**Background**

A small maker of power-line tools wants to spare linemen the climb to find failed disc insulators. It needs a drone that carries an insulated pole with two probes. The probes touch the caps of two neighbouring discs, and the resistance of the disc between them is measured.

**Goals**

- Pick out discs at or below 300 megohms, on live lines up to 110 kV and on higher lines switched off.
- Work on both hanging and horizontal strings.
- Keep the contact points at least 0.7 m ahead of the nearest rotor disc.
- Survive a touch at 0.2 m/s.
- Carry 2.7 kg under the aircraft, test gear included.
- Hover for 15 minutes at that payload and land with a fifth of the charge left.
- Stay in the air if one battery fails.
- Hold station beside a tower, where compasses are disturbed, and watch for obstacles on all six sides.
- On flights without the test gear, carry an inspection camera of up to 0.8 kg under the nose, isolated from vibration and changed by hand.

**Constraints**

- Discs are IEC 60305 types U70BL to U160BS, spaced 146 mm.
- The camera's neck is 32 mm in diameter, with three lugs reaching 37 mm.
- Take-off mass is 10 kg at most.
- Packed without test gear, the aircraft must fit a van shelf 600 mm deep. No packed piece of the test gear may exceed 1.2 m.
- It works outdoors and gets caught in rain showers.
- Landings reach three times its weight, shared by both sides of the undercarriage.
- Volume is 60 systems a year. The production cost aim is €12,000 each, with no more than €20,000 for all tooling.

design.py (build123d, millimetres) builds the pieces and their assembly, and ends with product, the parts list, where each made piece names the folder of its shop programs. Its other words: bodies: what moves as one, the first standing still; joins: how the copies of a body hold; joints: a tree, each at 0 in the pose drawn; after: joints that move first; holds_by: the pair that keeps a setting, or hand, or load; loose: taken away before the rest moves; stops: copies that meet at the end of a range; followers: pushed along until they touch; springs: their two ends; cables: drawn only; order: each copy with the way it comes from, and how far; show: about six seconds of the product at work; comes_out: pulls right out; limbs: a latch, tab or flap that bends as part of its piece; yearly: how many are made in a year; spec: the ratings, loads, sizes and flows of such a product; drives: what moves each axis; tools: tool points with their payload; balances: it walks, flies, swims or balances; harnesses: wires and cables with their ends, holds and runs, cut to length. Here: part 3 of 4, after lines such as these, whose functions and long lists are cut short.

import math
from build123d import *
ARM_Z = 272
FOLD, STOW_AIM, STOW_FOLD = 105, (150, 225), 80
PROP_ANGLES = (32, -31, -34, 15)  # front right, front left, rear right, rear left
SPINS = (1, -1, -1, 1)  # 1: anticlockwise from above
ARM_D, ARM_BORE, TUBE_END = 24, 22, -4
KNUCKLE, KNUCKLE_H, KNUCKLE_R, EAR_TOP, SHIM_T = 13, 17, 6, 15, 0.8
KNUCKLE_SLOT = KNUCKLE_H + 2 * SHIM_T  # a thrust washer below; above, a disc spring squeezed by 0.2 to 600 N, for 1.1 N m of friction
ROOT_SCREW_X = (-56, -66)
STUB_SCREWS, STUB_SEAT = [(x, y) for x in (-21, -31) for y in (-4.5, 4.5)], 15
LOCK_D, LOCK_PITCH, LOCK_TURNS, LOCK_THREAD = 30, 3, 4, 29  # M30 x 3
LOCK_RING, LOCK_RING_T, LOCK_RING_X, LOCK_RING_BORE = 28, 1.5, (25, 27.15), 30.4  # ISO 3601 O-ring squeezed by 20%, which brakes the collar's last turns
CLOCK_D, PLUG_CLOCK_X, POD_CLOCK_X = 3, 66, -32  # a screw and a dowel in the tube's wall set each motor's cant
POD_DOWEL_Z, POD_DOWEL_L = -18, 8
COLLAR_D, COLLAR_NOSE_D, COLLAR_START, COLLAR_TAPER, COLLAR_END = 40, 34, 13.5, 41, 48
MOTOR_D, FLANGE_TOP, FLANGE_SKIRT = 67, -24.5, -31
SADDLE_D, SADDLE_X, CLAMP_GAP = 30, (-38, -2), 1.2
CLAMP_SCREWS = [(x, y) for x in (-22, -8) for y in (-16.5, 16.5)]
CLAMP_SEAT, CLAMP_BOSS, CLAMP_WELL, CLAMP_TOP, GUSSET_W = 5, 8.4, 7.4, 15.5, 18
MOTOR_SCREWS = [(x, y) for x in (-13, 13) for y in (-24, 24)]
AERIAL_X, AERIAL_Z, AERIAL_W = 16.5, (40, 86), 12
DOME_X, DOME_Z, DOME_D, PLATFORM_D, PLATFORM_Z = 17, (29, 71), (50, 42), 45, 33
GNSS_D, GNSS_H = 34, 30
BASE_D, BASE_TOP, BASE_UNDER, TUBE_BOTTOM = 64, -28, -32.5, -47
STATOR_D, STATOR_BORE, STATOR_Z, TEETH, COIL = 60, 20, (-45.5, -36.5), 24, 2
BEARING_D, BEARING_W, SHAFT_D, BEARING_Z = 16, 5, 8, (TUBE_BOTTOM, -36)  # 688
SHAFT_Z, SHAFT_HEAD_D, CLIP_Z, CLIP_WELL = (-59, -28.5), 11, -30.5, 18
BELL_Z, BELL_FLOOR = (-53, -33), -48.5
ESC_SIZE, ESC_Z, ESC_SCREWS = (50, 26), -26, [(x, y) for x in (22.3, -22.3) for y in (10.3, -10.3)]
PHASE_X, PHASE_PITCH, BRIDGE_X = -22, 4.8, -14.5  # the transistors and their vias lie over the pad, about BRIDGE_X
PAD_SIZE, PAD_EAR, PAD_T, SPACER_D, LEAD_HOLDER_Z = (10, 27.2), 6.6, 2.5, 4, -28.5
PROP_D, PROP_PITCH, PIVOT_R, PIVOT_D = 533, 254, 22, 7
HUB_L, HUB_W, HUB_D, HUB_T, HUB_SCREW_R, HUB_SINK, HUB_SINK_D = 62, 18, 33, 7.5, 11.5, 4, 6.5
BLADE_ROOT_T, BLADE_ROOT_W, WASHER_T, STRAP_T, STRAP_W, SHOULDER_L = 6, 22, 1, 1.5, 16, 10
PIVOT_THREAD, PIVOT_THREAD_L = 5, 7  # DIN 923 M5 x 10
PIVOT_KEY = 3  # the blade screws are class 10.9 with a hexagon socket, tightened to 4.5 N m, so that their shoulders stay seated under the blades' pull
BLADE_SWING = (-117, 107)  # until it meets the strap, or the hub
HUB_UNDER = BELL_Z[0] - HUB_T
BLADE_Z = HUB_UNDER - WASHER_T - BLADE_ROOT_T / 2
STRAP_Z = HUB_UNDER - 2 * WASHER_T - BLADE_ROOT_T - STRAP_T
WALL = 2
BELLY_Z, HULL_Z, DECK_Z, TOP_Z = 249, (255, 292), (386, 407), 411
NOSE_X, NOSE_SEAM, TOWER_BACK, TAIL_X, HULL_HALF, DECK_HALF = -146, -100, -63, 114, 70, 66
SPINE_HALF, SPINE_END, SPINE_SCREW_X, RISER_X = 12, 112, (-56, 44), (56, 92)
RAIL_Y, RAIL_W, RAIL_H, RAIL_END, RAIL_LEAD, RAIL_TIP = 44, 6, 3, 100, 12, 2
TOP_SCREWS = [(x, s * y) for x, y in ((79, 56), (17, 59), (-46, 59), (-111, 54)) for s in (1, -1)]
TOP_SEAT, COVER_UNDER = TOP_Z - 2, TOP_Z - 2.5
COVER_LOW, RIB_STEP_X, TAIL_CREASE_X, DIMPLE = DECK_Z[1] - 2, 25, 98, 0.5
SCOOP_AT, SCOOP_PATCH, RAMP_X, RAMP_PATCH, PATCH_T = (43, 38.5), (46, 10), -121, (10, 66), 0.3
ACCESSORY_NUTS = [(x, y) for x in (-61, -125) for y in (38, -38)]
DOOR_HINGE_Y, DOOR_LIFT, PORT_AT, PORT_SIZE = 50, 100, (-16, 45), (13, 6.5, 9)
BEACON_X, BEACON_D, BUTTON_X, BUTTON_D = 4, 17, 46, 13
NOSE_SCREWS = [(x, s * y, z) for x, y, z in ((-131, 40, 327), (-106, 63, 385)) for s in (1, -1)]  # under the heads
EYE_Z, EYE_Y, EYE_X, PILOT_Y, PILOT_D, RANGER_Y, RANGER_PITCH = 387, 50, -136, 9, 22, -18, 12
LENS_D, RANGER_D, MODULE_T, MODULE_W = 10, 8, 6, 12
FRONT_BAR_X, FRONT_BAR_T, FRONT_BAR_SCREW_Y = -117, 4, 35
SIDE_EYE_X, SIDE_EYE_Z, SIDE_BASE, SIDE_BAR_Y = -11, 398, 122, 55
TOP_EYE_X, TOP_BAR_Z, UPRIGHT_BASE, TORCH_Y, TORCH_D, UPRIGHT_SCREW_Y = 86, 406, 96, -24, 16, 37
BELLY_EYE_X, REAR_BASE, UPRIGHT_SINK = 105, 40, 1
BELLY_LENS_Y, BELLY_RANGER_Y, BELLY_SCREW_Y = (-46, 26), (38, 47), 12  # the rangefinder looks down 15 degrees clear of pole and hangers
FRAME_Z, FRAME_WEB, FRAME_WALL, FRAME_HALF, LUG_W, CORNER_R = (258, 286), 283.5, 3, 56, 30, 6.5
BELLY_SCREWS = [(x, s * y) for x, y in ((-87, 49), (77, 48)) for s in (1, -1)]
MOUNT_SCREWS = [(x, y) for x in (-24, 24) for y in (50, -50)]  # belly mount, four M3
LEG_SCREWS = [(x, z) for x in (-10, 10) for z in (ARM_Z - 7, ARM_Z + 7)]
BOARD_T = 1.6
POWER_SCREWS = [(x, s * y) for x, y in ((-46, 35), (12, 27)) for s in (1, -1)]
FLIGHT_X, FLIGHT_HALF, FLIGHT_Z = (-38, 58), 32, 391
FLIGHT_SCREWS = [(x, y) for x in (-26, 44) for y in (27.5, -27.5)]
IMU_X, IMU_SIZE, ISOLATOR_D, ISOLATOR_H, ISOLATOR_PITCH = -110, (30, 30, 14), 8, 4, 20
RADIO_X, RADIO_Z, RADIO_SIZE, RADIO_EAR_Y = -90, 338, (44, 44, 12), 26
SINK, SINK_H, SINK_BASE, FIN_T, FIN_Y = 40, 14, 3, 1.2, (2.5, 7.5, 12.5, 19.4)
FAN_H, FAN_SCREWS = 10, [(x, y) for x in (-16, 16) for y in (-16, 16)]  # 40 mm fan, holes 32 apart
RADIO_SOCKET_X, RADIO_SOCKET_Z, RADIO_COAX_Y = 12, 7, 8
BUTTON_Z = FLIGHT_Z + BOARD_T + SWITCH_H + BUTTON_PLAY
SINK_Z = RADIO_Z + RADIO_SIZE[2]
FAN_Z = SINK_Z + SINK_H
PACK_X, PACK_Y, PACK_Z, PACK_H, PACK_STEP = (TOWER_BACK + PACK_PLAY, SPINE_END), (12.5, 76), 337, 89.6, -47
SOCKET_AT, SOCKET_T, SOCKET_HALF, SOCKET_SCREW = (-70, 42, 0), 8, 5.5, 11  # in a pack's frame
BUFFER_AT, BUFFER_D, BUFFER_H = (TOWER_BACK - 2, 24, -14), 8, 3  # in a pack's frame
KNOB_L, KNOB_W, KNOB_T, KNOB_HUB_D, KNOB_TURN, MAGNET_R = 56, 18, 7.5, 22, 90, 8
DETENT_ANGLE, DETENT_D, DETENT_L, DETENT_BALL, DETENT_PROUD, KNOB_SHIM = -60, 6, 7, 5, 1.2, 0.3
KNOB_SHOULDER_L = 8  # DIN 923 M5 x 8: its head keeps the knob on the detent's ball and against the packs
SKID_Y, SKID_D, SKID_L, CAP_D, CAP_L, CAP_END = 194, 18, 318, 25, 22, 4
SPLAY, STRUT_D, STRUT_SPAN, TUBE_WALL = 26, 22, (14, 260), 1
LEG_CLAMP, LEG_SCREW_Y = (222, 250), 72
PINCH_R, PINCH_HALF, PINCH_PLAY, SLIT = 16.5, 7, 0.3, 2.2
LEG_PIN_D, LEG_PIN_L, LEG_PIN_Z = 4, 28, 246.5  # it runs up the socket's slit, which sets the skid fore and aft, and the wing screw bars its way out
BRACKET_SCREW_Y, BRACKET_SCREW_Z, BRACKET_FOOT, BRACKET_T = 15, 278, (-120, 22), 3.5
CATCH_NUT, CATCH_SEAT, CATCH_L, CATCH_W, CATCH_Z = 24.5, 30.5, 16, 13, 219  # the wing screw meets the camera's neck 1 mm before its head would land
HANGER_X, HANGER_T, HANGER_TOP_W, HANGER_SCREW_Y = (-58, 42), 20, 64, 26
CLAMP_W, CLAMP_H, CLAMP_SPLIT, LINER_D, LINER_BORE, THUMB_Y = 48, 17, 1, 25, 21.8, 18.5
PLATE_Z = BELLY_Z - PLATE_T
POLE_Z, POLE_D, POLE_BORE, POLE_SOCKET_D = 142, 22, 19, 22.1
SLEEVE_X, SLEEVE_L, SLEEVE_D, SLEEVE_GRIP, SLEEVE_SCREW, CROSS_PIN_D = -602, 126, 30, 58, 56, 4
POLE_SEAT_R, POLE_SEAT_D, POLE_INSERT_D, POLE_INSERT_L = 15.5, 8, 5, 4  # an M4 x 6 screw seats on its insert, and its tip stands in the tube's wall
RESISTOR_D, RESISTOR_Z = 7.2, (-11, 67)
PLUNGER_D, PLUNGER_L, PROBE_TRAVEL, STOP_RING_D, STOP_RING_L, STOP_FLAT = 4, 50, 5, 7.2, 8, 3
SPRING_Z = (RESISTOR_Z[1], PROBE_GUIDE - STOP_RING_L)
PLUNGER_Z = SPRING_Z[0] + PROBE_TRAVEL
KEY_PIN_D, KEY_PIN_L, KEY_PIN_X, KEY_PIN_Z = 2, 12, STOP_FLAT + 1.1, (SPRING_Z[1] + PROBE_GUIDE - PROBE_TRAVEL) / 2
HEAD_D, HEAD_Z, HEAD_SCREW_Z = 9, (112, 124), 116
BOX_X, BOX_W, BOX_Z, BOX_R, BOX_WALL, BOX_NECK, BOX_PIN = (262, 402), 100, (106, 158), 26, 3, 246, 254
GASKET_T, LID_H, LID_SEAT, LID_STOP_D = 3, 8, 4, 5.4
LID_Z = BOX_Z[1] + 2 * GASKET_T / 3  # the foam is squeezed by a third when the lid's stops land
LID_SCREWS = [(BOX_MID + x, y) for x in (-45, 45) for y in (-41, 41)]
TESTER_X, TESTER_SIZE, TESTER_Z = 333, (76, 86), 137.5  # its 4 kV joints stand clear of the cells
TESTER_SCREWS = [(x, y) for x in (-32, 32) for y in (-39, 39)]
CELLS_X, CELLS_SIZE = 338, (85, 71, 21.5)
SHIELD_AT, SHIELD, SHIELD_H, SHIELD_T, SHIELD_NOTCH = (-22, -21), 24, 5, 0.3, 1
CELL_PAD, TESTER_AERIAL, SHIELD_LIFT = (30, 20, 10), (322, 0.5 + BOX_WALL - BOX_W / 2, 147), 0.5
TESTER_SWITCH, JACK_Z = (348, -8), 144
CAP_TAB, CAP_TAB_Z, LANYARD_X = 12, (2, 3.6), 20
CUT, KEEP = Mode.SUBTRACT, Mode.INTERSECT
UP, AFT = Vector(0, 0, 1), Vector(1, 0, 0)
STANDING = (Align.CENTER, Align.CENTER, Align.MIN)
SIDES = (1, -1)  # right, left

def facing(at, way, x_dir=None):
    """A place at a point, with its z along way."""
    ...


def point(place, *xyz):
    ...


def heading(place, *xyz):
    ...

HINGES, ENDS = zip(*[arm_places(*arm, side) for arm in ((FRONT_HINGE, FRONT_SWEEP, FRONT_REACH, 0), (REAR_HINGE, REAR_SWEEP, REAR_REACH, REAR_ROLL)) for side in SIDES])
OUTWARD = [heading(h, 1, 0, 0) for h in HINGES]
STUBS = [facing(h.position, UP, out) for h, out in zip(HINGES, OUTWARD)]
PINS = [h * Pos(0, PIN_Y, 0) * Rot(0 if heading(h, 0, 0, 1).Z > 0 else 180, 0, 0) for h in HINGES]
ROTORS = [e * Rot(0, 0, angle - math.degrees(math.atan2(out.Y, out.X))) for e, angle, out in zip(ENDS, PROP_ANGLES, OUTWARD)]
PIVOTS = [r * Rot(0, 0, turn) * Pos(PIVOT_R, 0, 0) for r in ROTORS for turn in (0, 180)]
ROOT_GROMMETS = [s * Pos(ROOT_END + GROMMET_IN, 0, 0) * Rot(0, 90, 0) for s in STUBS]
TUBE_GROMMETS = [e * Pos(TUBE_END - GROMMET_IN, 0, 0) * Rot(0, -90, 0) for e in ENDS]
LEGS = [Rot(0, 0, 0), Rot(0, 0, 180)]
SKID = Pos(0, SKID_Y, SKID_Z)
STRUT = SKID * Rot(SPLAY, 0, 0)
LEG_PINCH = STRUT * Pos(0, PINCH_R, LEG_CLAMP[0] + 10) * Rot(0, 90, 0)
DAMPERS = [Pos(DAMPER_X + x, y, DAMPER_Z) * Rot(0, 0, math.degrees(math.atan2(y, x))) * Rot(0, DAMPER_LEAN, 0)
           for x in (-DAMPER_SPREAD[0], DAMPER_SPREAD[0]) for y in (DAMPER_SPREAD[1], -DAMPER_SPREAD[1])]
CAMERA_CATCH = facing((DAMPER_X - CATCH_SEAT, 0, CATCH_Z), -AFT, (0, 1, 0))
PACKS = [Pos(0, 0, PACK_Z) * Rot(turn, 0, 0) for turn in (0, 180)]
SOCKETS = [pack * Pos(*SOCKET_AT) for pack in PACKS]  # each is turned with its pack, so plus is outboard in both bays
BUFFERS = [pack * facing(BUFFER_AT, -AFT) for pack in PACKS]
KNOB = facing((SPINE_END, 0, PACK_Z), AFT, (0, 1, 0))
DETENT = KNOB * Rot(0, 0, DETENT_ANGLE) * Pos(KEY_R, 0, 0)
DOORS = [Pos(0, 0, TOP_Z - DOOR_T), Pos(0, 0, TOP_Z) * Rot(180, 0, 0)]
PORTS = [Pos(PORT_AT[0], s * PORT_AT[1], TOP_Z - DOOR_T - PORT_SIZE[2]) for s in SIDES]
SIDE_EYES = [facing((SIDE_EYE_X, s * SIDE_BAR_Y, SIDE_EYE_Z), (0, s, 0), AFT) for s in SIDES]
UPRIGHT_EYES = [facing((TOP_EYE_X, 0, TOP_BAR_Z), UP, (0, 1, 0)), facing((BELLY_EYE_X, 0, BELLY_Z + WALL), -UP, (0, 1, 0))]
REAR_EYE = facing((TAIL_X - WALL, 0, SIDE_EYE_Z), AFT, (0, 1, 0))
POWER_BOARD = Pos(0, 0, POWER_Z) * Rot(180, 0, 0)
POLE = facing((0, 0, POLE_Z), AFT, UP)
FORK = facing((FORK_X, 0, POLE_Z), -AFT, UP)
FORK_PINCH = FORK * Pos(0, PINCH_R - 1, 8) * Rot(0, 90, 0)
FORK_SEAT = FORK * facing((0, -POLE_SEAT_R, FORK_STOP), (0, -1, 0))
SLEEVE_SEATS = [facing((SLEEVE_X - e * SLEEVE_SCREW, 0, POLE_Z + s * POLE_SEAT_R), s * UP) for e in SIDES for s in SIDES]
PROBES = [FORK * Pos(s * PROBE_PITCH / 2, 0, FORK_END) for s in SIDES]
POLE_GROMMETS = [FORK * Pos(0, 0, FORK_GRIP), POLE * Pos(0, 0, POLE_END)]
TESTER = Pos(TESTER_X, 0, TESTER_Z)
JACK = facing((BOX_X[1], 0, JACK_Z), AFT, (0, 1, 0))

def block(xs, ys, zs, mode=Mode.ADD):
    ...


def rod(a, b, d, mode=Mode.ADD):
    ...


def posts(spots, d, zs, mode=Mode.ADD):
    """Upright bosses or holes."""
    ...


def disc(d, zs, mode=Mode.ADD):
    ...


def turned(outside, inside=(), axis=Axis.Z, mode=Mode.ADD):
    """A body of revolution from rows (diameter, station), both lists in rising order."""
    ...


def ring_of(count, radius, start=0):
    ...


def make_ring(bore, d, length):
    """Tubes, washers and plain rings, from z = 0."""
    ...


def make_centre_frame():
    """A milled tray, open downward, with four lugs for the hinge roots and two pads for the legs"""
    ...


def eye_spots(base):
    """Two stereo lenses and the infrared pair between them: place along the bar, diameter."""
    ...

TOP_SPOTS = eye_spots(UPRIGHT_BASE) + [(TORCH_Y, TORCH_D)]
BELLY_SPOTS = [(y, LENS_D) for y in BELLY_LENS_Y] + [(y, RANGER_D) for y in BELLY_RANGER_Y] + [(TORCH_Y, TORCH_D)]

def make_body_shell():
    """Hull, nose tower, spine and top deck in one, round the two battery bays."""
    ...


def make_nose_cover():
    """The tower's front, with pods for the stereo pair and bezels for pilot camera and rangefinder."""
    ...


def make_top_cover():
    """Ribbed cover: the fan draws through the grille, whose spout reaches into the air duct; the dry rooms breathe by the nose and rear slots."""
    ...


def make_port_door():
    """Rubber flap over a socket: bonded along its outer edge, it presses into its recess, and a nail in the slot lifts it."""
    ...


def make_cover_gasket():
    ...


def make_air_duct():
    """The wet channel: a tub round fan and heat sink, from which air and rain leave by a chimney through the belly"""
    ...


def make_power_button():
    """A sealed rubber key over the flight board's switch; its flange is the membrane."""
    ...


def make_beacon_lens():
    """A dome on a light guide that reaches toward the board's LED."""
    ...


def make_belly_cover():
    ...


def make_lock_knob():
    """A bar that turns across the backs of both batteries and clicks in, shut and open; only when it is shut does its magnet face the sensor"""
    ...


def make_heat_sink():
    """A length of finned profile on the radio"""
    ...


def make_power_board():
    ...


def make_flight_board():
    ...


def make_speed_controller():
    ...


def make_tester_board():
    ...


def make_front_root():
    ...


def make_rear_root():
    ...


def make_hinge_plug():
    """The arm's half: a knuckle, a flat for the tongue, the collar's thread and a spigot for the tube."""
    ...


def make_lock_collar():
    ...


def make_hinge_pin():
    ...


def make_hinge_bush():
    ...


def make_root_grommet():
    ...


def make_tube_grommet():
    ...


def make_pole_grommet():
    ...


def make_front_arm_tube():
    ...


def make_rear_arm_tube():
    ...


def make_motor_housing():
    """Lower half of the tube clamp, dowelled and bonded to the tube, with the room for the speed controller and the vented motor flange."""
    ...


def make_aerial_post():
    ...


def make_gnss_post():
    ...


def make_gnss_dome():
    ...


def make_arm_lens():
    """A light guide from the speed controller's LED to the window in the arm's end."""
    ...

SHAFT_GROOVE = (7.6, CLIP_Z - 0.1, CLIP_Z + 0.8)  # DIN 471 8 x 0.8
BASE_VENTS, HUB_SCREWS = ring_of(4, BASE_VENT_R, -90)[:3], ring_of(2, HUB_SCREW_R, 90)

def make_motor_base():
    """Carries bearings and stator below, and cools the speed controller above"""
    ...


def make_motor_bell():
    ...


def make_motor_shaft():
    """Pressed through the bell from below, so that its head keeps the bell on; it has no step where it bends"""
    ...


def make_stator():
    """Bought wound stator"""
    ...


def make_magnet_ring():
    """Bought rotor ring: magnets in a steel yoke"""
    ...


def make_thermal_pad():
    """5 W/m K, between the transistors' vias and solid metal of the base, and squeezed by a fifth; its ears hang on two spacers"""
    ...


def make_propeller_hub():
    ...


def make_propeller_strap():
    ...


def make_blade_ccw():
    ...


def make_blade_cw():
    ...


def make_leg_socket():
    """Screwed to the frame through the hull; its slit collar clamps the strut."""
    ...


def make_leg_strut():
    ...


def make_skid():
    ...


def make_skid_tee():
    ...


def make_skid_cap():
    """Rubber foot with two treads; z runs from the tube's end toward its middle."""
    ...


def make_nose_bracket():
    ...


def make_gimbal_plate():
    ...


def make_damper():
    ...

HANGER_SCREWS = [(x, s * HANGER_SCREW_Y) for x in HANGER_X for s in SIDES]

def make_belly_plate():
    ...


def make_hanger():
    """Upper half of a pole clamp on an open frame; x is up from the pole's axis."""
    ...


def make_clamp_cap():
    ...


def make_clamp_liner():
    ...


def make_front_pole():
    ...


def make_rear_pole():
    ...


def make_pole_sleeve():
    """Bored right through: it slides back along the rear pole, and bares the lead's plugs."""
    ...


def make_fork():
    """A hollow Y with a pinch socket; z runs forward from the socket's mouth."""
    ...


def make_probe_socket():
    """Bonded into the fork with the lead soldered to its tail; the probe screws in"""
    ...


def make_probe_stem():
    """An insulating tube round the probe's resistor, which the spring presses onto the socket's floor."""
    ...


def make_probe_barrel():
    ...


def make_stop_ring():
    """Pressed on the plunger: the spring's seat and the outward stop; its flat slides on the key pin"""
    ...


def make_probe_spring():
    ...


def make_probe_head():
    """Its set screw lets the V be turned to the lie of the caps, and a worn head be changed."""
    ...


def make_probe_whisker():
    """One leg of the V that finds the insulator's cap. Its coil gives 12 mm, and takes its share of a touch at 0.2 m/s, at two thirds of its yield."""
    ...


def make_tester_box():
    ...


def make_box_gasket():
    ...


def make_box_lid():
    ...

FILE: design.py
def make_cell_pad():
    """Foam between cells and board, squeezed by 30%"""
    return make_case(CELL_PAD)


def cap_tab():
    with BuildSketch() as tab:
        with Locations((CAP_TAB / 2, 0)):
            SlotCenterToCenter(CAP_TAB, 7)
    return tab.sketch


def make_socket_cap():
    """Stretches over the charging socket's flange and lies on the box; it peels off by its tab and hangs on a lanyard"""
    under, top = CAP_TAB_Z
    with BuildPart() as cap:
        turned([(14, 0), (13.6, top - 0.6), (12.6, top)], [(9.6, 0), (9.6, under), (0, under), (0, top)])
        extrude(Pos(0, 0, under) * cap_tab(), top - under)
        posts([(CAP_TAB, 0)], 2, CAP_TAB_Z, CUT)
    return cap.part


def shield_feet():
    return [(x + y / 2, y - x / 2) for x, y in ring_of(4, SHIELD / 2)]


def make_shield_can():
    """Folded brass over the measuring amplifier, on four feet that hold it clear of the tracks"""
    half, bend = SHIELD / 2, 2 * SHIELD_T
    with BuildPart() as can:
        for plane in (Plane.XZ, Plane.YZ):
            with BuildSketch(plane):
                RectangleRounded(SHIELD, 2 * SHIELD_H, bend)
                RectangleRounded(SHIELD - 2 * SHIELD_T, 2 * (SHIELD_H - SHIELD_T), bend - SHIELD_T, mode=CUT)
                Rectangle(2 * SHIELD, SHIELD, align=(Align.CENTER, Align.MAX), mode=CUT)
            extrude(amount=half - SHIELD_NOTCH, both=True)
        with BuildSketch():
            Rectangle(2 * SHIELD, 2 * SHIELD)
            with Locations(*shield_feet()):
                Rectangle(2, 2, mode=CUT)
        extrude(amount=SHIELD_LIFT, mode=CUT)
    return can.part


# ---------------------------------------------------------------- bought units
def make_battery():
    """A hard-cased pack for either bay, with rail grooves above and below; its one contact pocket is off centre, so it plugs in one way only."""
    inner, outer = PACK_Y
    with BuildPart() as pack:
        with BuildSketch():
            Polygon((PACK_X[0], inner), (PACK_X[1], inner), (PACK_X[1], outer), (PACK_STEP + 12, outer), (PACK_STEP, outer - 6), (PACK_STEP, outer - 13), (PACK_X[0], outer - 15), align=None)
        extrude(amount=PACK_H / 2, both=True)
        with BuildSketch(Plane.YZ) as section:
            with Locations(((inner + outer) / 2, 0)):
                Rectangle(outer - inner, PACK_H)
            chamfer(section.vertices().group_by(Axis.X)[-1], 5)
        extrude(amount=PACK_X[1], both=True, mode=KEEP)
        for s in SIDES:
            block(PACK_X, (RAIL_Y - RAIL_W / 2 - 0.25, RAIL_Y + RAIL_W / 2 + 0.25), (s * PACK_H / 2, s * (PACK_H / 2 - RAIL_H)), CUT)
        block((PACK_X[0], PACK_X[0] + 8), (SOCKET_AT[1] - 9.3, SOCKET_AT[1] + 9.3), (-4.3, 4.3), CUT)
        for x in (PACK_STEP + 17, PACK_X[1] - 6):  # the case's screws
            for z in (PACK_H / 2 - 10, 10 - PACK_H / 2):
                for d, depth, mode in ((5, 1.5, CUT), (3.8, 1.5, Mode.ADD), (1.6, 1, CUT)):
                    rod((x, outer - depth, z), (x, outer, z), d, mode)
        for z, d in ((18, 2.5), (11, 2.5), (4, 2.5), (-3, 2.5), (-16, 7)):  # charge lamps and their button
            rod((PACK_STEP + 18, outer - 0.6, z), (PACK_STEP + 18, outer, z), d, CUT)
    return pack.part


def make_battery_socket():
    with BuildPart() as socket:
        block((0, 3), (-9, 9), (-SOCKET_SCREW - 4, SOCKET_SCREW + 4))
        block((-SOCKET_T, 0), (-9, 9), (-SOCKET_HALF, SOCKET_HALF))
        block((0, 14), (-9, 9), (-4, 4))
        for s in SIDES:
            rod((0, 0, s * SOCKET_SCREW), (3, 0, s * SOCKET_SCREW), 3.3, CUT)
    return socket.part


def make_buffer():
    with BuildPart() as buffer:
        turned([(BUFFER_D - 1.3, -BUFFER_H), (BUFFER_D, 0)])
    return buffer.part


def make_detent_case():
    with BuildPart() as case:
        disc(DETENT_D, (-DETENT_L, 0))
        disc(DETENT_BALL + 0.1, (0.5 - DETENT_L, 0), CUT)
    return case.part


def make_detent_ball():
    with BuildPart() as ball:
        with Locations((0, 0, DETENT_PROUD - DETENT_BALL / 2)):
            Sphere(DETENT_BALL / 2)
    return ball.part


def make_port_socket():
    """Its mouth is that of USB Type-C."""
    with BuildPart() as socket:
        with BuildSketch():
            SlotOverall(*PORT_SIZE[:2])
        extrude(amount=PORT_SIZE[2])
        with BuildSketch(Plane.XY.offset(PORT_SIZE[2])):
            SlotOverall(8.34, 2.56)
            Rectangle(6.69, 0.7, mode=CUT)
        extrude(amount=-6.2, mode=CUT)
    return socket.part


def make_vision_module(spots, reach, screws=0):
    """A stereo pair and an infrared rangefinder on a bar, looking along z; the upward and downward ones have a lamp and screw holes."""
    half = max(abs(x) + d / 2 for x, d in spots) + 1
    with BuildPart() as module:
        block((-half, half), (-MODULE_W / 2, MODULE_W / 2), (-MODULE_T, 0))
        fillet(module.edges().filter_by(Axis.Z), MODULE_W / 2 - 0.5)
        for x, d in spots:
            posts([(x, 0)], d, (-MODULE_T, reach))
            posts([(x, 0)], d - 3, (reach - 0.6, reach), CUT)
        if screws:
            for d, zs in ((2.6, (-MODULE_T, 0)), (5, (-UPRIGHT_SINK, 0)), (5, (-MODULE_T, UPRIGHT_SINK - MODULE_T))):
                posts(ring_of(2, screws), d, zs, CUT)
    return module.part


def make_front_vision_module():
    xs = (FRONT_BAR_X, FRONT_BAR_X + FRONT_BAR_T)
    with BuildPart() as module:
        block(xs, (-EYE_Y - 5.5, EYE_Y + 5.5), (EYE_Z - MODULE_W / 2, EYE_Z + MODULE_W / 2))
        block(xs, (RANGER_Y - 6, RANGER_Y + 6), (EYE_Z - 11, EYE_Z + 11))
        for s in SIDES:
            for x, y, z, d in ((EYE_X, s * EYE_Y, EYE_Z, LENS_D), (NOSE_X - 1, RANGER_Y, EYE_Z + s * RANGER_PITCH / 2, RANGER_D)):
                rod((x, y, z), (xs[0], y, z), d)
                rod((x, y, z), (x + 0.6, y, z), d - 3, CUT)
            rod((xs[0], s * FRONT_BAR_SCREW_Y, EYE_Z), (xs[1], s * FRONT_BAR_SCREW_Y, EYE_Z), 2.6, CUT)
    return module.part


def make_pilot_camera():
    """Its body lies between the nose cover and the front module's bar; z runs back from the nose."""
    with BuildPart() as camera:
        turned([(PILOT_D, -1.5), (PILOT_D, WALL)], [(PILOT_D - 4, -1.5), (9, 1), (0, 0), (0, WALL)])
        block((-12, 12), (-12, 12), (WALL, FRONT_BAR_X - NOSE_X))
    return camera.part


def make_case(size):
    with BuildPart() as case:
        Box(*size, align=STANDING)
        fillet(case.edges().filter_by(Axis.Z), 3)
    return case.part


def make_radio():
    with BuildPart() as radio:
        add(make_case(RADIO_SIZE))
        block((-4, 4), (-RADIO_EAR_Y - 4, RADIO_EAR_Y + 4), (0, 2))
        posts([(0, s * RADIO_EAR_Y) for s in SIDES], 3.3, (0, 2), CUT)
        for s in SIDES:  # sockets for the camera, for the flight board and for the two aerials
            block((-RADIO_SOCKET_X - 4.5, -RADIO_SOCKET_X + 4.5), (0, s * (RADIO_SIZE[1] / 2 + 1)), (RADIO_SOCKET_Z - 3, RADIO_SOCKET_Z + 3))
            rod((0, s * RADIO_COAX_Y, RADIO_SOCKET_Z), (-RADIO_SIZE[0] / 2 - 1, s * RADIO_COAX_Y, RADIO_SOCKET_Z), 3)
        posts(FAN_SCREWS, 3, (RADIO_SIZE[2] - 8, RADIO_SIZE[2]), CUT)
    return radio.part


def make_fan():
    with BuildPart() as fan:
        add(make_case((SINK, SINK, FAN_H)))
        disc(SINK - 2, (0, FAN_H), CUT)
        disc(18, (0, FAN_H - 1))
        block((-SINK / 2, SINK / 2), (-1.5, 1.5), (0, 1.5))
        with Locations((0, 0, 5.5)):
            with PolarLocations(13, 7):
                Box(10, 8, 0.8, rotation=(35, 0, 0))
        posts(FAN_SCREWS, 3.4, (0, FAN_H), CUT)
    return fan.part


def make_link_aerial():
    with BuildPart() as aerial:
        Box(1, AERIAL_W, AERIAL_Z[1] - AERIAL_Z[0], align=STANDING)
    return aerial.part


def make_tester_cells():
    with BuildPart() as pack:
        Box(*CELLS_SIZE, align=STANDING)
        fillet(pack.edges().filter_by(Axis.Y), 10)
    return pack.part


def make_tester_switch():
    """A sealed 12 mm latching push switch; the panel's face is z = 0."""
    with BuildPart() as switch:
        turned([(10, -14), (10, -9), (12, -9), (12, 0), (17, 0), (17, 2), (12, 3), (11, 5)])
    return switch.part


def make_jack():
    with BuildPart() as jack:
        turned([(6.5, -13), (6.5, -8), (8, -8), (8, 0), (10, 0), (10, 2)])
        turned([(5.6, -9), (5.6, 2)], [(2, -9), (2, 1), (0, 1), (0, 2)], mode=CUT)
    return jack.part


# ---------------------------------------------------------------- standard parts
def key_socket(flats, top, depth):
    with BuildSketch(Plane.XY.offset(top)) as hexagon:
        RegularPolygon(flats / 2, 6, major_radius=False)
    extrude(hexagon.sketch, -depth, mode=CUT)


def shank(d, length):
    return [(0.76 * d, -length), (d, 0.12 * d - length), (d, 0)]


def make_cap_screw(d, length):
    """ISO 4762"""
    head, key = {2: (3.8, 1.5), 3: (5.5, 2.5), 4: (7, 3)}[d]
    with BuildPart() as screw:
        turned([*shank(d, length), (head, 0), (head, 0.9 * d), (0.9 * head, d)])
        key_socket(key, d, 0.55 * d)
    return screw.part


def make_button_screw(d, length):
    """ISO 7380"""
    with BuildPart() as screw:
        turned([*shank(d, length), (1.9 * d, 0), (1.9 * d, 0.08 * d), (1.72 * d, 0.22 * d), (0.85 * d, 0.55 * d)])
        key_socket({3: 2, 4: 2.5}[d], 0.55 * d, 0.33 * d)
    return screw.part


def make_countersunk_screw(d, length):
    """ISO 10642"""
    with BuildPart() as screw:
        turned([*shank(d, length)[:2], (d, -0.62 * d), (2.24 * d, 0)])
        key_socket(2.5, 0, 0.44 * d)
    return screw.part


def make_tapping_screw(d, length):
    with BuildPart() as screw:
        turned([(0.2 * d, -length), (d, 0.8 * d - length), (d, 0), (1.9 * d, 0), (1.9 * d, 0.48 * d), (1.25 * d, 0.83 * d)])
        for turn in (0, 90):
            with Locations(Pos(0, 0, 0.38 * d) * Rot(0, 0, turn)):
                Box(d, 0.22 * d, d, align=STANDING, mode=CUT)
    return screw.part


def make_shoulder_screw(shoulder, key=0):
    """DIN 923, with its slot or with a hexagon socket."""
    with BuildPart() as screw:
        turned([*shank(PIVOT_THREAD, shoulder + PIVOT_THREAD_L)[:2], (PIVOT_THREAD, -shoulder), (PIVOT_D, -shoulder), (PIVOT_D, 0), (11, 0), (11, 2.3), (10.2, 2.7)])
        if key:
            key_socket(key, 2.7, 2.1)
        else:
            block((-6, 6), (-0.6, 0.6), (1.4, 2.7), CUT)
    return screw.part


def make_thumb_screw(length):
    """An M4 screw with a small wing head."""
    with BuildPart() as screw:
        turned([*shank(4, length), (8, 0), (7, 9)])
        with BuildSketch(Plane.XZ):
            with Locations((0, 11)):
                RectangleRounded(18, 8, 3)
        extrude(amount=1.2, both=True)
    return screw.part


def make_nut(d, flats, height):
    with BuildPart() as nut:
        with BuildSketch():
            RegularPolygon(flats / 2, 6, major_radius=False)
            Circle(d / 2, mode=CUT)
        extrude(amount=height)
    return nut.part


def make_lock_nut():
    """ISO 10511 M4"""
    with BuildPart() as nut:
        add(make_nut(4, 7, 3.2))
        turned([(6.6, 3.2), (6.6, 4.5), (5.6, 5)], [(4, 3.2), (4, 5)])
    return nut.part


def make_knurled_screw(length):
    """DIN 653 M4"""
    with BuildPart() as screw:
        turned([*shank(4, length), (16, 0), (16, 3.1), (15.2, 3.5)])
        posts(ring_of(24, 8.3), 1.4, (0, 3.5), CUT)
    return screw.part


def make_set_screw(d, length):
    """ISO 4026"""
    with BuildPart() as screw:
        turned(shank(d, length))
        key_socket(d / 2, 0, 0.6 * d)
    return screw.part


def make_e_clip(groove_d, d, thick):
    """DIN 6799"""
    with BuildPart() as clip:
        add(make_ring(groove_d, d, thick))
        block((0, d), (-0.3 * groove_d, 0.3 * groove_d), (0, thick), CUT)
    return clip.part


def make_dowel(d, length):
    """ISO 2338"""
    with BuildPart() as pin:
        turned([(0.8 * d, 0), (d, 0.1 * d), (d, length - 0.1 * d), (0.8 * d, length)])
    return pin.part


def make_spring_pin(d, length):
    with BuildPart() as pin:
        add(make_ring(0.6 * d, d + 0.08, length))
        block((0, d), (-0.1, 0.1), (0, length), CUT)
    return pin.part


def make_insert(d, length):
    with BuildPart() as insert:
        turned([(d + 1, -length), (d + 1, 0)], [(d, -length), (d, 0)])
    return insert.part


def make_outer_ring():
    """688, with its shields."""
    with BuildPart() as ring:
        turned([(BEARING_D, 0), (BEARING_D, BEARING_W)], [(13.6, 0), (13.6, 0.3), (10.7, 0.3), (10.7, BEARING_W - 0.3), (13.6, BEARING_W - 0.3), (13.6, BEARING_W)])
    return ring.part


def make_circlip():
    """DIN 471 8 x 0.8"""
    with BuildPart() as clip:
        with BuildSketch():
            Circle(5.2)
            with Locations((5.3, 1.8), (5.3, -1.8)):
                Circle(1.5)
                Circle(0.6, mode=CUT)
            Circle(SHAFT_GROOVE[0] / 2, mode=CUT)
            with Locations((5, 0)):
                Rectangle(4, 0.8, mode=CUT)
        extrude(amount=0.8)
    return clip.part


def make_disc_spring():
    """DIN 2093 A12.5, 1.0 high when free; its inner edge bears on z = 0."""
    with BuildPart() as spring:
        turned([(12.5, SHIM_T - 0.7), (12.5, SHIM_T)], [(6.2, 0), (6.2, 0.7)])
    return spring.part


def make_lock_ring():
    with BuildPart() as ring:
        Torus((LOCK_RING + LOCK_RING_T) / 2, LOCK_RING_T / 2)
    return ring.part


# ---------------------------------------------------------------- assembly
DOWN = Rot(180, 0, 0)
ALONG_X = Rot(0, 90, 0)
BLADE_PLACES = {hand: [p for k, p in enumerate(PIVOTS) if SPINS[k // 2] == hand] for hand in SIDES}

if __name__ == "__main__":
    front_root, rear_root, plug, collar, pin, bush = make_front_root(), make_rear_root(), make_hinge_plug(), make_lock_collar(), make_hinge_pin(), make_hinge_bush()
    front_tube, rear_tube, housing, aerial_post, gnss_post, dome, lens = make_front_arm_tube(), make_rear_arm_tube(), make_motor_housing(), make_aerial_post(), make_gnss_post(), make_gnss_dome(), make_arm_lens()

    base, bell, shaft, stator, magnets, pad, controller = make_motor_base(), make_motor_bell(), make_motor_shaft(), make_stator(), make_magnet_ring(), make_thermal_pad(), make_speed_controller()
    hub, strap, blade_ccw, blade_cw, shoulder_screw = make_propeller_hub(), make_propeller_strap(), make_blade_ccw(), make_blade_cw(), make_shoulder_screw(SHOULDER_L, PIVOT_KEY)
    leg_socket, leg_strut, tee, skid, cap, damper = make_leg_socket(), make_leg_strut(), make_skid_tee(), make_skid(), make_skid_cap(), make_damper()
    hanger, clamp, liner, door, beacon, battery, socket = make_hanger(), make_clamp_cap(), make_clamp_liner(), make_port_door(), make_beacon_lens(), make_battery(), make_battery_socket()
    side_module, whisker = make_vision_module(eye_spots(SIDE_BASE), DECK_HALF - SIDE_BAR_Y), make_probe_whisker()
    outer_ring, inner_ring, insert, nut = make_outer_ring(), make_ring(SHAFT_D, 10.6, BEARING_W), make_insert(3, 5), make_lock_nut()
    shim, washer, wave = make_ring(6.2, 12, SHIM_T), make_ring(7.2, STRAP_W, WASHER_T), make_ring(7.3, 11, 0.5)
    m3x8, m3x6, m4x25, m3x12 = make_button_screw(3, 8), make_button_screw(3, 6), make_cap_screw(4, 25), make_cap_screw(3, 12)
    tapping, small_tapping, short_tapping = make_tapping_screw(2.9, 9.5), make_tapping_screw(2.2, 9.5), make_tapping_screw(2.2, 6.5)
    assembly = Compound(children=[
        Location() * make_centre_frame(),  # Centre frame-1
        Location() * make_body_shell(),  # Body shell-1
        *[Pos(x, 0, FRAME_WEB) * DOWN * tapping for x in SPINE_SCREW_X],  # Spine screw
        Location() * make_nose_cover(),  # Nose cover-1
        *[facing(at, -AFT) * make_tapping_screw(2.9, 13) for at in NOSE_SCREWS],  # Nose screw
        Location() * make_top_cover(),  # Top cover-1
        *[Pos(x, y, TOP_SEAT) * small_tapping for x, y in TOP_SCREWS],  # Top screw
        *[Pos(x, y, TOP_Z - DIMPLE) * insert for x, y in ACCESSORY_NUTS],  # Accessory insert
        *[place * door for place in DOORS],  # Port door
        *[place * make_port_socket() for place in PORTS],  # Port socket
        Pos(0, 0, DECK_Z[1]) * make_cover_gasket(),  # Cover gasket-1
        *[Pos(SCOOP_AT[0], s * SCOOP_AT[1], COVER_LOW - PATCH_T) * make_case((*SCOOP_PATCH, PATCH_T)) for s in SIDES],  # Scoop membrane
        Pos(RAMP_X, 0, COVER_LOW - PATCH_T) * make_case((*RAMP_PATCH, PATCH_T)),  # Ramp membrane-1
        Pos(BUTTON_X, 0, BUTTON_Z) * make_power_button(),  # Power button-1
        *[place * beacon for place in (Pos(BEACON_X, 0, TOP_Z), Pos(0, 0, BELLY_Z) * DOWN)],  # Beacon lens
        Location() * make_belly_cover(),  # Belly cover-1
        *[Pos(x, y, BELLY_Z) * DOWN * make_button_screw(3, 16) for x, y in BELLY_SCREWS],  # Belly screw
        POWER_BOARD * make_power_board(),  # Power board-1
        *[POWER_BOARD * Pos(x, y, BOARD_T) * m3x8 for x, y in POWER_SCREWS],  # Power board screw
        Pos(0, 0, FLIGHT_Z) * make_flight_board(),  # Flight board-1
        *[Pos(x, y, FLIGHT_Z + BOARD_T) * short_tapping for x, y in FLIGHT_SCREWS],  # Flight board screw
        *[Pos(IMU_X, 0, FRAME_Z[1]) * spot * make_ring(0, ISOLATOR_D, ISOLATOR_H) for spot in GridLocations(ISOLATOR_PITCH, ISOLATOR_PITCH, 2, 2)],  # Isolator
        Pos(IMU_X, 0, FRAME_Z[1] + ISOLATOR_H) * make_case(IMU_SIZE),  # Inertial module-1
        Pos(RADIO_X, 0, RADIO_Z) * make_radio(),  # Radio-1
        *[Pos(RADIO_X, s * RADIO_EAR_Y, RADIO_Z + 2) * tapping for s in SIDES],  # Radio screw
        Pos(RADIO_X, 0, SINK_Z) * make_heat_sink(),  # Heat sink-1
        Location() * make_air_duct(),  # Air duct-1
        Pos(RADIO_X, 0, FAN_Z) * make_fan(),  # Fan-1
        *[Pos(RADIO_X + x, y, FAN_Z + FAN_H) * make_button_screw(3, 30) for x, y in FAN_SCREWS],  # Fan screw
        facing((NOSE_X, PILOT_Y, EYE_Z), AFT, UP) * make_pilot_camera(),  # Pilot camera-1
        Location() * make_front_vision_module(),  # Front vision module-1
        *[facing((FRONT_BAR_X + FRONT_BAR_T, s * FRONT_BAR_SCREW_Y, EYE_Z), AFT) * small_tapping for s in SIDES],  # Front module screw
        *[place * side_module for place in SIDE_EYES],  # Side vision module
        REAR_EYE * make_vision_module(eye_spots(REAR_BASE), WALL),  # Rear vision module-1
        UPRIGHT_EYES[0] * make_vision_module(TOP_SPOTS, 4.5, UPRIGHT_SCREW_Y),  # Upright vision module-1
        UPRIGHT_EYES[1] * make_vision_module(BELLY_SPOTS, 4.5, BELLY_SCREW_Y),  # Belly vision module-1
        *[UPRIGHT_EYES[0] * Pos(s * UPRIGHT_SCREW_Y, 0, -UPRIGHT_SINK) * small_tapping for s in SIDES],  # Module screw
        *[UPRIGHT_EYES[1] * Pos(s * BELLY_SCREW_Y, 0, UPRIGHT_SINK - MODULE_T) * DOWN * small_tapping for s in SIDES],  # Module screw
        *[place * socket for place in SOCKETS],  # Battery socket
        *[place * facing((3, 0, s * SOCKET_SCREW), AFT) * tapping for place in SOCKETS for s in SIDES],  # Socket screw
        *[place * make_buffer() for place in BUFFERS],  # Battery buffer
        *[place * battery for place in PACKS],  # Battery
        KNOB * make_insert(PIVOT_THREAD, 8),  # Lock insert-1
        KNOB * Pos(MAGNET_R, 0, -14.5) * make_ring(0, 5, 14),  # Lock sensor-1
        KNOB * make_lock_knob(),  # Lock knob-1
        KNOB * Pos(MAGNET_R, 0, 0.2) * make_ring(0, 3, 2),  # Lock magnet-1
        DETENT * make_detent_case(),  # Detent case-1
        DETENT * make_detent_ball(),  # Detent ball-1
        KNOB * Pos(0, 0, KNOB_T + 0.1) * make_ring(7.1, 13, KNOB_SHIM),  # Lock washer-1
        KNOB * Pos(0, 0, KNOB_SHOULDER_L) * make_shoulder_screw(KNOB_SHOULDER_L),  # Lock screw-1
        *[h * front_root for h in HINGES[:2]],  # Front root
        *[h * rear_root for h in HINGES[2:]],  # Rear root
        *[s * Pos(x, 0, FRAME_Z[0] - ARM_Z) * DOWN * m3x6 for s in STUBS for x in ROOT_SCREW_X],  # Root screw
        *[s * Pos(x, y, STUB_SEAT) * m3x8 for s in STUBS[:2] for x, y in STUB_SCREWS],  # Stub screw
        *[h * plug for h in HINGES],  # Hinge plug
        *[p * bush for p in PINS],  # Hinge bush
        *[p * Pos(0, 0, -KNUCKLE_SLOT / 2) * shim for p in PINS],  # Hinge shim
        *[p * Pos(0, 0, KNUCKLE_H / 2) * make_disc_spring() for p in PINS],  # Hinge spring
        *[p * pin for p in PINS],  # Hinge pin
        *[p * Pos(0, 0, -EAR_TOP - 0.75) * Rot(0, 0, -90 * spin) * make_e_clip(5, 11, 0.7) for p, spin in zip(PINS, (-1, 1, 1, -1))],  # Hinge clip
        *[h * Pos(sum(LOCK_RING_X) / 2, 0, 0) * ALONG_X * make_lock_ring() for h in HINGES],  # Lock ring
        *[h * collar for h in HINGES],  # Lock collar
        *[h * front_tube for h in HINGES[:2]],  # Front arm tube
        *[h * rear_tube for h in HINGES[2:]],  # Rear arm tube
        *[h * facing((PLUG_CLOCK_X, ARM_D / 2, 0), (0, 1, 0)) * make_set_screw(CLOCK_D, 3) for h in HINGES],  # Tube screw
        *[e * Pos(POD_CLOCK_X, 0, POD_DOWEL_Z) * make_dowel(CLOCK_D, POD_DOWEL_L) for e in ENDS],  # Pod dowel
        *[place * make_root_grommet() for place in ROOT_GROMMETS],  # Root grommet
        *[place * make_tube_grommet() for place in TUBE_GROMMETS],  # Tube grommet
        *[e * housing for e in ENDS],  # Motor housing
        *[e * Pos(x, y, -CLAMP_GAP / 2) * insert for e in ENDS for x, y in CLAMP_SCREWS],  # Clamp insert
        *[e * Pos(x, y, CLAMP_SEAT) * make_ring(3.2, 7, 0.5) for e in ENDS for x, y in CLAMP_SCREWS],  # Clamp washer
        *[e * Pos(x, y, CLAMP_SEAT + 0.5) * m3x12 for e in ENDS for x, y in CLAMP_SCREWS],  # Clamp screw
        *[e * lens for e in ENDS],  # Arm lens
        *[e * aerial_post for e in ENDS[:2]],  # Aerial post
        *[e * Pos(AERIAL_X, 0, AERIAL_Z[0]) * make_link_aerial() for e in ENDS[:2]],  # Link aerial
        *[e * gnss_post for e in ENDS[2:]],  # GNSS post
        *[e * Pos(DOME_X, 0, PLATFORM_Z) * make_ring(0, GNSS_D, GNSS_H) for e in ENDS[2:]],  # GNSS aerial
        *[e * Pos(DOME_X, 0, 0) * dome for e in ENDS[2:]],  # GNSS dome
        *[e * base for e in ENDS],  # Motor base
        *[e * Pos(x, y, FLANGE_TOP) * m3x8 for e in ENDS for x, y in MOTOR_SCREWS],  # Motor screw
        *[e * Pos(BRIDGE_X, 0, BASE_TOP) * pad for e in ENDS],  # Thermal pad
        *[e * Pos(x, y, BASE_TOP) * make_ring(2.2, SPACER_D, ESC_Z - BASE_TOP) for e in ENDS for x, y in ESC_SCREWS],  # Controller spacer
        *[e * Pos(0, 0, ESC_Z) * controller for e in ENDS],  # Speed controller
        *[e * Pos(x, y, ESC_Z + BOARD_T) * make_cap_screw(2, 8) for e in ENDS for x, y in ESC_SCREWS],  # Controller screw
        *[e * stator for e in ENDS],  # Stator
        *[e * Pos(0, 0, z) * outer_ring for e in ENDS for z in BEARING_Z],  # Bearing outer ring
        *[r * Pos(0, 0, z) * inner_ring for r in ROTORS for z in BEARING_Z],  # Bearing inner ring
        *[r * shaft for r in ROTORS],  # Motor shaft
        *[r * Pos(0, 0, BELL_FLOOR) * make_ring(8.1, 10, TUBE_BOTTOM - BELL_FLOOR) for r in ROTORS],  # Thrust spacer
        *[r * Pos(0, 0, BEARING_Z[1] + BEARING_W) * make_ring(8.2, 10.5, 0.5) for r in ROTORS],  # Preload washer
        *[r * Pos(0, 0, CLIP_Z) * make_circlip() for r in ROTORS],  # Shaft clip
        *[r * bell for r in ROTORS],  # Motor bell
        *[r * magnets for r in ROTORS],  # Magnet ring
        *[r * Pos(0, 0, HUB_UNDER) * hub for r in ROTORS],  # Propeller hub
        *[r * Pos(x, y, HUB_UNDER + HUB_SINK) * DOWN * m3x8 for r in ROTORS for x, y in HUB_SCREWS],  # Hub screw
        *[p * Pos(0, 0, BLADE_Z) * blade_ccw for p in BLADE_PLACES[1]],  # Blade CCW
        *[p * Pos(0, 0, BLADE_Z) * blade_cw for p in BLADE_PLACES[-1]],  # Blade CW
        *[p * Pos(0, 0, z) * washer for p in PIVOTS for z in (HUB_UNDER - WASHER_T, STRAP_Z + STRAP_T)],  # Blade washer
        *[r * Pos(0, 0, STRAP_Z) * strap for r in ROTORS],  # Propeller strap
        *[p * Pos(0, 0, HUB_UNDER - SHOULDER_L) * wave for p in PIVOTS],  # Blade spring washer
        *[p * Pos(0, 0, HUB_UNDER - SHOULDER_L) * DOWN * shoulder_screw for p in PIVOTS],  # Blade screw
        *[leg * leg_socket for leg in LEGS],  # Leg socket
        *[leg * facing((x, LEG_SCREW_Y, z), (0, 1, 0)) * m4x25 for leg in LEGS for x, z in LEG_SCREWS],  # Leg screw
        *[leg * LEG_PINCH * Pos(0, 0, PINCH_HALF) * make_thumb_screw(20) for leg in LEGS],  # Leg thumb screw
        *[leg * LEG_PINCH * Pos(0, 0, -PINCH_HALF) * DOWN * nut for leg in LEGS],  # Leg nut
        *[leg * STRUT * leg_strut for leg in LEGS],  # Leg strut
        *[leg * STRUT * facing((0, -STRUT_D / 2 + 0.2, LEG_PIN_Z), (0, 1, 0)) * make_dowel(LEG_PIN_D, LEG_PIN_L) for leg in LEGS],  # Leg pin
        *[leg * STRUT * tee for leg in LEGS],  # Skid tee
        *[leg * SKID * Pos(-SKID_L / 2, 0, 0) * ALONG_X * skid for leg in LEGS],  # Skid
        *[leg * SKID * facing((s * SKID_L / 2, 0, 0), -s * AFT) * cap for leg in LEGS for s in SIDES],  # Skid cap
        Location() * make_nose_bracket(),  # Nose bracket-1
        *[facing((NOSE_X - BRACKET_T, s * BRACKET_SCREW_Y, BRACKET_SCREW_Z), -AFT) * tapping for s in SIDES],  # Bracket screw
        *[Pos(BRACKET_FOOT[0], s * BRACKET_FOOT[1], BELLY_Z - BRACKET_T) * DOWN * tapping for s in SIDES],  # Bracket screw
        *[place * damper for place in DAMPERS],  # Damper
        Location() * make_gimbal_plate(),  # Gimbal plate-1
        CAMERA_CATCH * Pos(0, 0, CATCH_NUT - CATCH_SEAT) * DOWN * nut,  # Camera nut-1
        CAMERA_CATCH * make_thumb_screw(CATCH_L),  # Camera thumb screw-1
        Pos(0, 0, PLATE_Z) * make_belly_plate(),  # Belly plate-1
        *[Pos(x, y, PLATE_Z) * DOWN * make_cap_screw(3, 20) for x, y in MOUNT_SCREWS],  # Mount screw
        *[Pos(x, y, BELLY_Z) * make_countersunk_screw(4, 16) for x, y in HANGER_SCREWS],  # Hanger screw
        *[POLE * Pos(0, 0, x - HANGER_T / 2) * hanger for x in HANGER_X],  # Hanger
        *[POLE * Pos(0, 0, x - HANGER_T / 2) * clamp for x in HANGER_X],  # Clamp cap
        *[POLE * Pos(0, 0, x - HANGER_T / 2) * liner for x in HANGER_X],  # Clamp liner
        *[Pos(x, s * THUMB_Y, POLE_Z - CLAMP_H) * DOWN * make_knurled_screw(30) for x in HANGER_X for s in SIDES],  # Pole thumb screw
        POLE * make_rear_pole(),  # Rear pole-1
        POLE * Pos(0, 0, SLEEVE_X) * make_pole_sleeve(),  # Pole sleeve-1
        POLE * make_front_pole(),  # Front pole-1
        *[place * make_insert(4, POLE_INSERT_L) for place in (*SLEEVE_SEATS, FORK_SEAT)],  # Pole insert
        *[place * make_button_screw(4, 6) for place in SLEEVE_SEATS],  # Sleeve screw
        FORK_SEAT * make_button_screw(4, 6),  # Fork stop-1
        Pos(BOX_PIN, 0, POLE_Z - SLEEVE_D / 2) * make_dowel(CROSS_PIN_D, SLEEVE_D),  # Cross pin-1
        *[place * make_pole_grommet() for place in POLE_GROMMETS],  # Pole grommet
        FORK * make_fork(),  # Fork-1
        FORK_PINCH * Pos(0, 0, PINCH_HALF) * make_button_screw(4, 20),  # Fork screw-1
        FORK_PINCH * Pos(0, 0, -PINCH_HALF) * DOWN * nut,  # Fork nut-1
        *[p * make_probe_socket() for p in PROBES],  # Probe socket
        *[p * Pos(0, 0, RESISTOR_Z[0]) * make_ring(0, RESISTOR_D, RESISTOR_Z[1] - RESISTOR_Z[0]) for p in PROBES],  # Probe resistor
        *[p * make_probe_stem() for p in PROBES],  # Probe stem
        *[p * make_probe_barrel() for p in PROBES],  # Probe barrel
        *[p * facing((KEY_PIN_X, -KEY_PIN_L / 2, KEY_PIN_Z), (0, 1, 0)) * make_spring_pin(KEY_PIN_D, KEY_PIN_L) for p in PROBES],  # Key pin
        *[p * Pos(0, 0, SPRING_Z[0]) * make_probe_spring() for p in PROBES],  # Probe spring
        *[p * Pos(0, 0, PLUNGER_Z) * make_dowel(PLUNGER_D, PLUNGER_L) for p in PROBES],  # Plunger
        *[p * Pos(0, 0, SPRING_Z[1]) * make_stop_ring() for p in PROBES],  # Stop ring
        *[p * make_probe_head() for p in PROBES],  # Probe head
        *[p * facing((PLUNGER_D / 2 + 3, 0, HEAD_SCREW_Z), AFT) * make_set_screw(3, 3) for p in PROBES],  # Head screw
        *[p * Rot(0, 0, turn) * whisker for p in PROBES for turn in (0, 180)],  # Probe whisker
        Location() * make_tester_box(),  # Tester box-1
        Pos(CELLS_X, 0, BOX_Z[0] + BOX_WALL) * make_tester_cells(),  # Tester cells-1
        Pos(TESTER_X, 0, BOX_Z[0] + BOX_WALL + CELLS_SIZE[2]) * make_cell_pad(),  # Cell pad-1
        facing(TESTER_AERIAL, AFT, (0, 1, 0)) * make_link_aerial(),  # Tester aerial-1
        TESTER * make_tester_board(),  # Tester board-1
        TESTER * Pos(*SHIELD_AT, BOARD_T) * make_shield_can(),  # Shield can-1
        *[TESTER * Pos(x, y, BOARD_T) * short_tapping for x, y in TESTER_SCREWS],  # Tester screw
        JACK * make_jack(),  # Charging socket-1
        JACK * Pos(0, 0, -BOX_WALL - 4) * make_nut(8, 13, 4),  # Socket nut-1
        JACK * make_socket_cap(),  # Socket cap-1
        Pos(0, 0, BOX_Z[1]) * make_box_gasket(),  # Box gasket-1
        Location() * make_box_lid(),  # Box lid-1
        Pos(*TESTER_SWITCH, LID_Z + LID_H) * make_tester_switch(),  # Tester switch-1
        Pos(*TESTER_SWITCH, LID_Z + LID_H - BOX_WALL - 2.5) * make_nut(12, 14, 2.5),  # Switch nut-1
        *[Pos(x, y, LID_Z + LID_SEAT) * make_tapping_screw(2.9, 13) for x, y in LID_SCREWS],  # Lid screw
    ])


# ---------------------------------------------------------------- product
def copies(piece, count, first=0):
    return [f"{piece}-{first + k + 1}" for k in range(count)]


def own(piece, k, each):
    """The copies of a piece that belong to limb k."""
    return copies(piece, each, k * each)


def listed(names):
    return [names] if isinstance(names, str) else list(names)


def put(what, way, travel=40):
    return {"put": listed(what), "from": list(way), "travel": travel}


def made(names, material, finish, **more):
    return {name: {"folder": name.lower().replace(" ", "_"), "material": material, "finish": finish, **more} for name in listed(names)}


def unit(names, bought, material, finish, grams, **more):
    return {name: {"bought": bought, "material": material, "finish": finish, "grams": grams, **more} for name in listed(names)}


def standard(bought, *names, **more):
    return {name: {"bought": bought, **more} for name in names}


def thread(male, d, pitch, start, end):
    return {"male": male, "d": d, "pitch": pitch, "from": list(start), "to": list(end)}


ARMS = ("front right", "front left", "rear right", "rear left")
ROOTS = copies("Front root", 2) + copies("Rear root", 2)
TUBES = copies("Front arm tube", 2) + copies("Rear arm tube", 2)
POSTS = copies("Aerial post", 2) + copies("GNSS post", 2)
AERIALS = copies("Link aerial", 2) + copies("GNSS aerial", 2)
BLADES = [own("Blade CCW" if spin > 0 else "Blade CW", k // 2, 2) for k, spin in enumerate(SPINS)]
UNSCREWED = 360 * LOCK_TURNS
PROBE_NAMES = ("upper probe", "lower probe")


def stowed(k, turns=0):
    """What goes before arm k folds: its collar is run back, and its blades are laid together and turned in beside it."""
    along = math.degrees(math.atan2(OUTWARD[k].Y, OUTWARD[k].X))
    parked = round((along - PROP_ANGLES[k] + SIDES[k % 2] * STOW_AIM[k // 2] + 90) % 360 - 180)
    return {f"{ARMS[k]} lock": UNSCREWED, f"{ARMS[k]} rotor": parked + 360 * turns * SPINS[k], f"{ARMS[k]} blade fold 1": STOW_FOLD, f"{ARMS[k]} blade fold 2": -STOW_FOLD}


def hover(turns, seconds, press=0):
    return {"move": {**{f"{name} rotor": 360 * turns * spin for name, spin in zip(ARMS, SPINS)}, **dict.fromkeys(PROBE_NAMES, press)}, "seconds": seconds, "steady": True}


def arm_bodies(k):
    name, n = ARMS[k], k + 1
    arm = [f"{p}-{n}" for p in ("Hinge plug", "Hinge bush", "Lock ring", "Tube screw", "Tube grommet", "Pod dowel", "Motor housing", "Arm lens", "Motor base", "Thermal pad", "Speed controller", "Stator")]
    arm += [TUBES[k], POSTS[k], AERIALS[k]] + [f"GNSS dome-{k - 1}"] * (k > 1)
    arm += [c for p in ("Clamp insert", "Clamp washer", "Clamp screw", "Motor screw", "Controller screw", "Controller spacer") for c in own(p, k, 4)] + own("Bearing outer ring", k, 2)
    rotor = [f"{p}-{n}" for p in ("Motor bell", "Magnet ring", "Motor shaft", "Thrust spacer", "Preload washer", "Shaft clip", "Propeller hub", "Propeller strap")]
    rotor += [c for p in ("Bearing inner ring", "Hub screw", "Blade spring washer", "Blade screw") for c in own(p, k, 2)] + own("Blade washer", k, 4)
    return {f"{name} arm": arm, f"{name} collar": [f"Lock collar-{n}"], f"{name} bell": rotor, f"{name} blade 1": BLADES[k][:1], f"{name} blade 2": BLADES[k][1:]}


def arm_joints(k):
    name = ARMS[k]
    first = stowed(k) if k > 1 else {**stowed(k), **stowed(k + 2), f"{ARMS[k + 2]} fold": FOLD}
    return [
        # unfolded, the arm is locked by its collar's cone; anywhere else, the disc spring's friction holds it against 3.5 N at the motor
        {"name": f"{name} fold", "type": "hinge", "on": "airframe", "moves": f"{name} arm", "at": PINS[k].position, "axis": heading(HINGES[k], 0, 0, 1), "range": [0, FOLD], "after": first,
         "holds_by": [f"Hinge spring-{k + 1}", f"Hinge bush-{k + 1}"]},
        # four turns free the tongue; run further, the collar leaves its thread and stays captive on the tube
        {"name": f"{name} lock", "type": "screw", "on": f"{name} arm", "moves": f"{name} collar", "at": point(HINGES[k], LOCK_THREAD + 10, 0, 0), "axis": OUTWARD[k], "pitch": LOCK_PITCH,
         "range": [0, 360 * (COLLAR_END - COLLAR_START + 2) / LOCK_PITCH], "comes_out": True, "holds_by": [f"Lock ring-{k + 1}", f"Lock collar-{k + 1}"]},
        {"name": f"{name} rotor", "type": "hinge", "on": f"{name} arm", "moves": f"{name} bell", "at": point(ENDS[k], 0, 0, sum(STATOR_Z) / 2), "axis": heading(ENDS[k], 0, 0, 1)},
        *[{"name": f"{name} blade fold {b + 1}", "type": "hinge", "on": f"{name} bell", "moves": f"{name} blade {b + 1}", "at": point(PIVOTS[2 * k + b], 0, 0, BLADE_Z),
           "axis": heading(ENDS[k], 0, 0, 1), "range": sorted(SPINS[k] * end for end in BLADE_SWING), "holds_by": [f"Blade washer-{4 * k + 2 * b + 2}", BLADES[k][b]]} for b in range(2)]]


def arm_joins(k):
    n = k + 1
    return [[f"Hinge bush-{n}", f"Hinge plug-{n}", "press"], [TUBES[k], f"Hinge plug-{n}", "glue"], [POSTS[k], TUBES[k], "clamp"],
            [f"Motor housing-{n}", TUBES[k], "glue"], [f"Pod dowel-{n}", f"Motor housing-{n}", "glue"],
            [f"Root grommet-{n}", ROOTS[k], "press"], [f"Tube grommet-{n}", TUBES[k], "press"],
            [f"Arm lens-{n}", f"Motor housing-{n}", "glue"], [AERIALS[k], POSTS[k], "glue"], *[[f"GNSS dome-{k - 1}", POSTS[k], "glue"]] * (k > 1),
            [f"Stator-{n}", f"Motor base-{n}", "glue"], [f"Magnet ring-{n}", f"Motor bell-{n}", "glue"], [f"Motor shaft-{n}", f"Motor bell-{n}", "press"],
            *[[ring, f"Motor base-{n}", "press"] for ring in own("Bearing outer ring", k, 2)],
            # the inner rings are a push fit, held between the thrust spacer and the preload washer
            *[[ring, f"Motor shaft-{n}", "press"] for ring in own("Bearing inner ring", k, 2)]]

def arm_order(k):
    """Motor, arm end and hinge plug are built aside; then the plug is pinned to its root, and tube and arm end follow."""
    name, n, out = ARMS[k], k + 1, OUTWARD[k]
    up, pin_up, swing = heading(ENDS[k], 0, 0, 1), heading(PINS[k], 0, 0, 1), heading(HINGES[k], 0, 1, 0)
    bearings = [[f"Bearing outer ring-{2 * k + b}", f"Bearing inner ring-{2 * k + b}"] for b in (1, 2)]
    return [
        {"group": f"{name} bell", "steps": [{"put": [f"Motor bell-{n}"]}, put(f"Motor shaft-{n}", -up), put(f"Magnet ring-{n}", up), put(f"Thrust spacer-{n}", up)]},
        {"group": f"{name} motor", "steps": [
            {"put": [f"Motor base-{n}"]}, put(bearings[0], -up), put(bearings[1], up), put(f"Stator-{n}", -up), put(f"@{name} bell", -up), put(f"Preload washer-{n}", up), put(f"Shaft clip-{n}", up),
            put(f"Thermal pad-{n}", up), put(own("Controller spacer", k, 4), up), put(f"Speed controller-{n}", up), put(own("Controller screw", k, 4), up)]},
        {"group": f"{name} pod", "steps": [{"put": [f"Motor housing-{n}"]}, put(own("Clamp insert", k, 4) + [f"Pod dowel-{n}"], up), put(f"@{name} motor", -up), put(own("Motor screw", k, 4), up), put(f"Arm lens-{n}", up)]},
        {"group": f"{name} post", "steps": [{"put": [POSTS[k]]}, put(AERIALS[k], up if k > 1 else -up, 100), *[put(f"GNSS dome-{k - 1}", up, 60)] * (k > 1)]},
        {"group": f"{name} plug", "steps": [{"put": [f"Hinge plug-{n}"]}, put(f"Hinge bush-{n}", pin_up), put(f"Lock ring-{n}", out, 60)]},
        put(f"@{name} plug", out), put([f"Hinge shim-{n}", f"Hinge spring-{n}"], swing, 15), put(f"Hinge pin-{n}", pin_up, 36), put(f"Hinge clip-{n}", swing, 12),
        put(f"Lock collar-{n}", out, 70), put(TUBES[k], out), put(f"Tube screw-{n}", swing, 10), put(f"Root grommet-{n}", -out, 9), put(f"Tube grommet-{n}", out),
        put(f"@{name} pod", -up), put(f"@{name} post", up), put(own("Clamp washer", k, 4), up), put(own("Clamp screw", k, 4), up)]
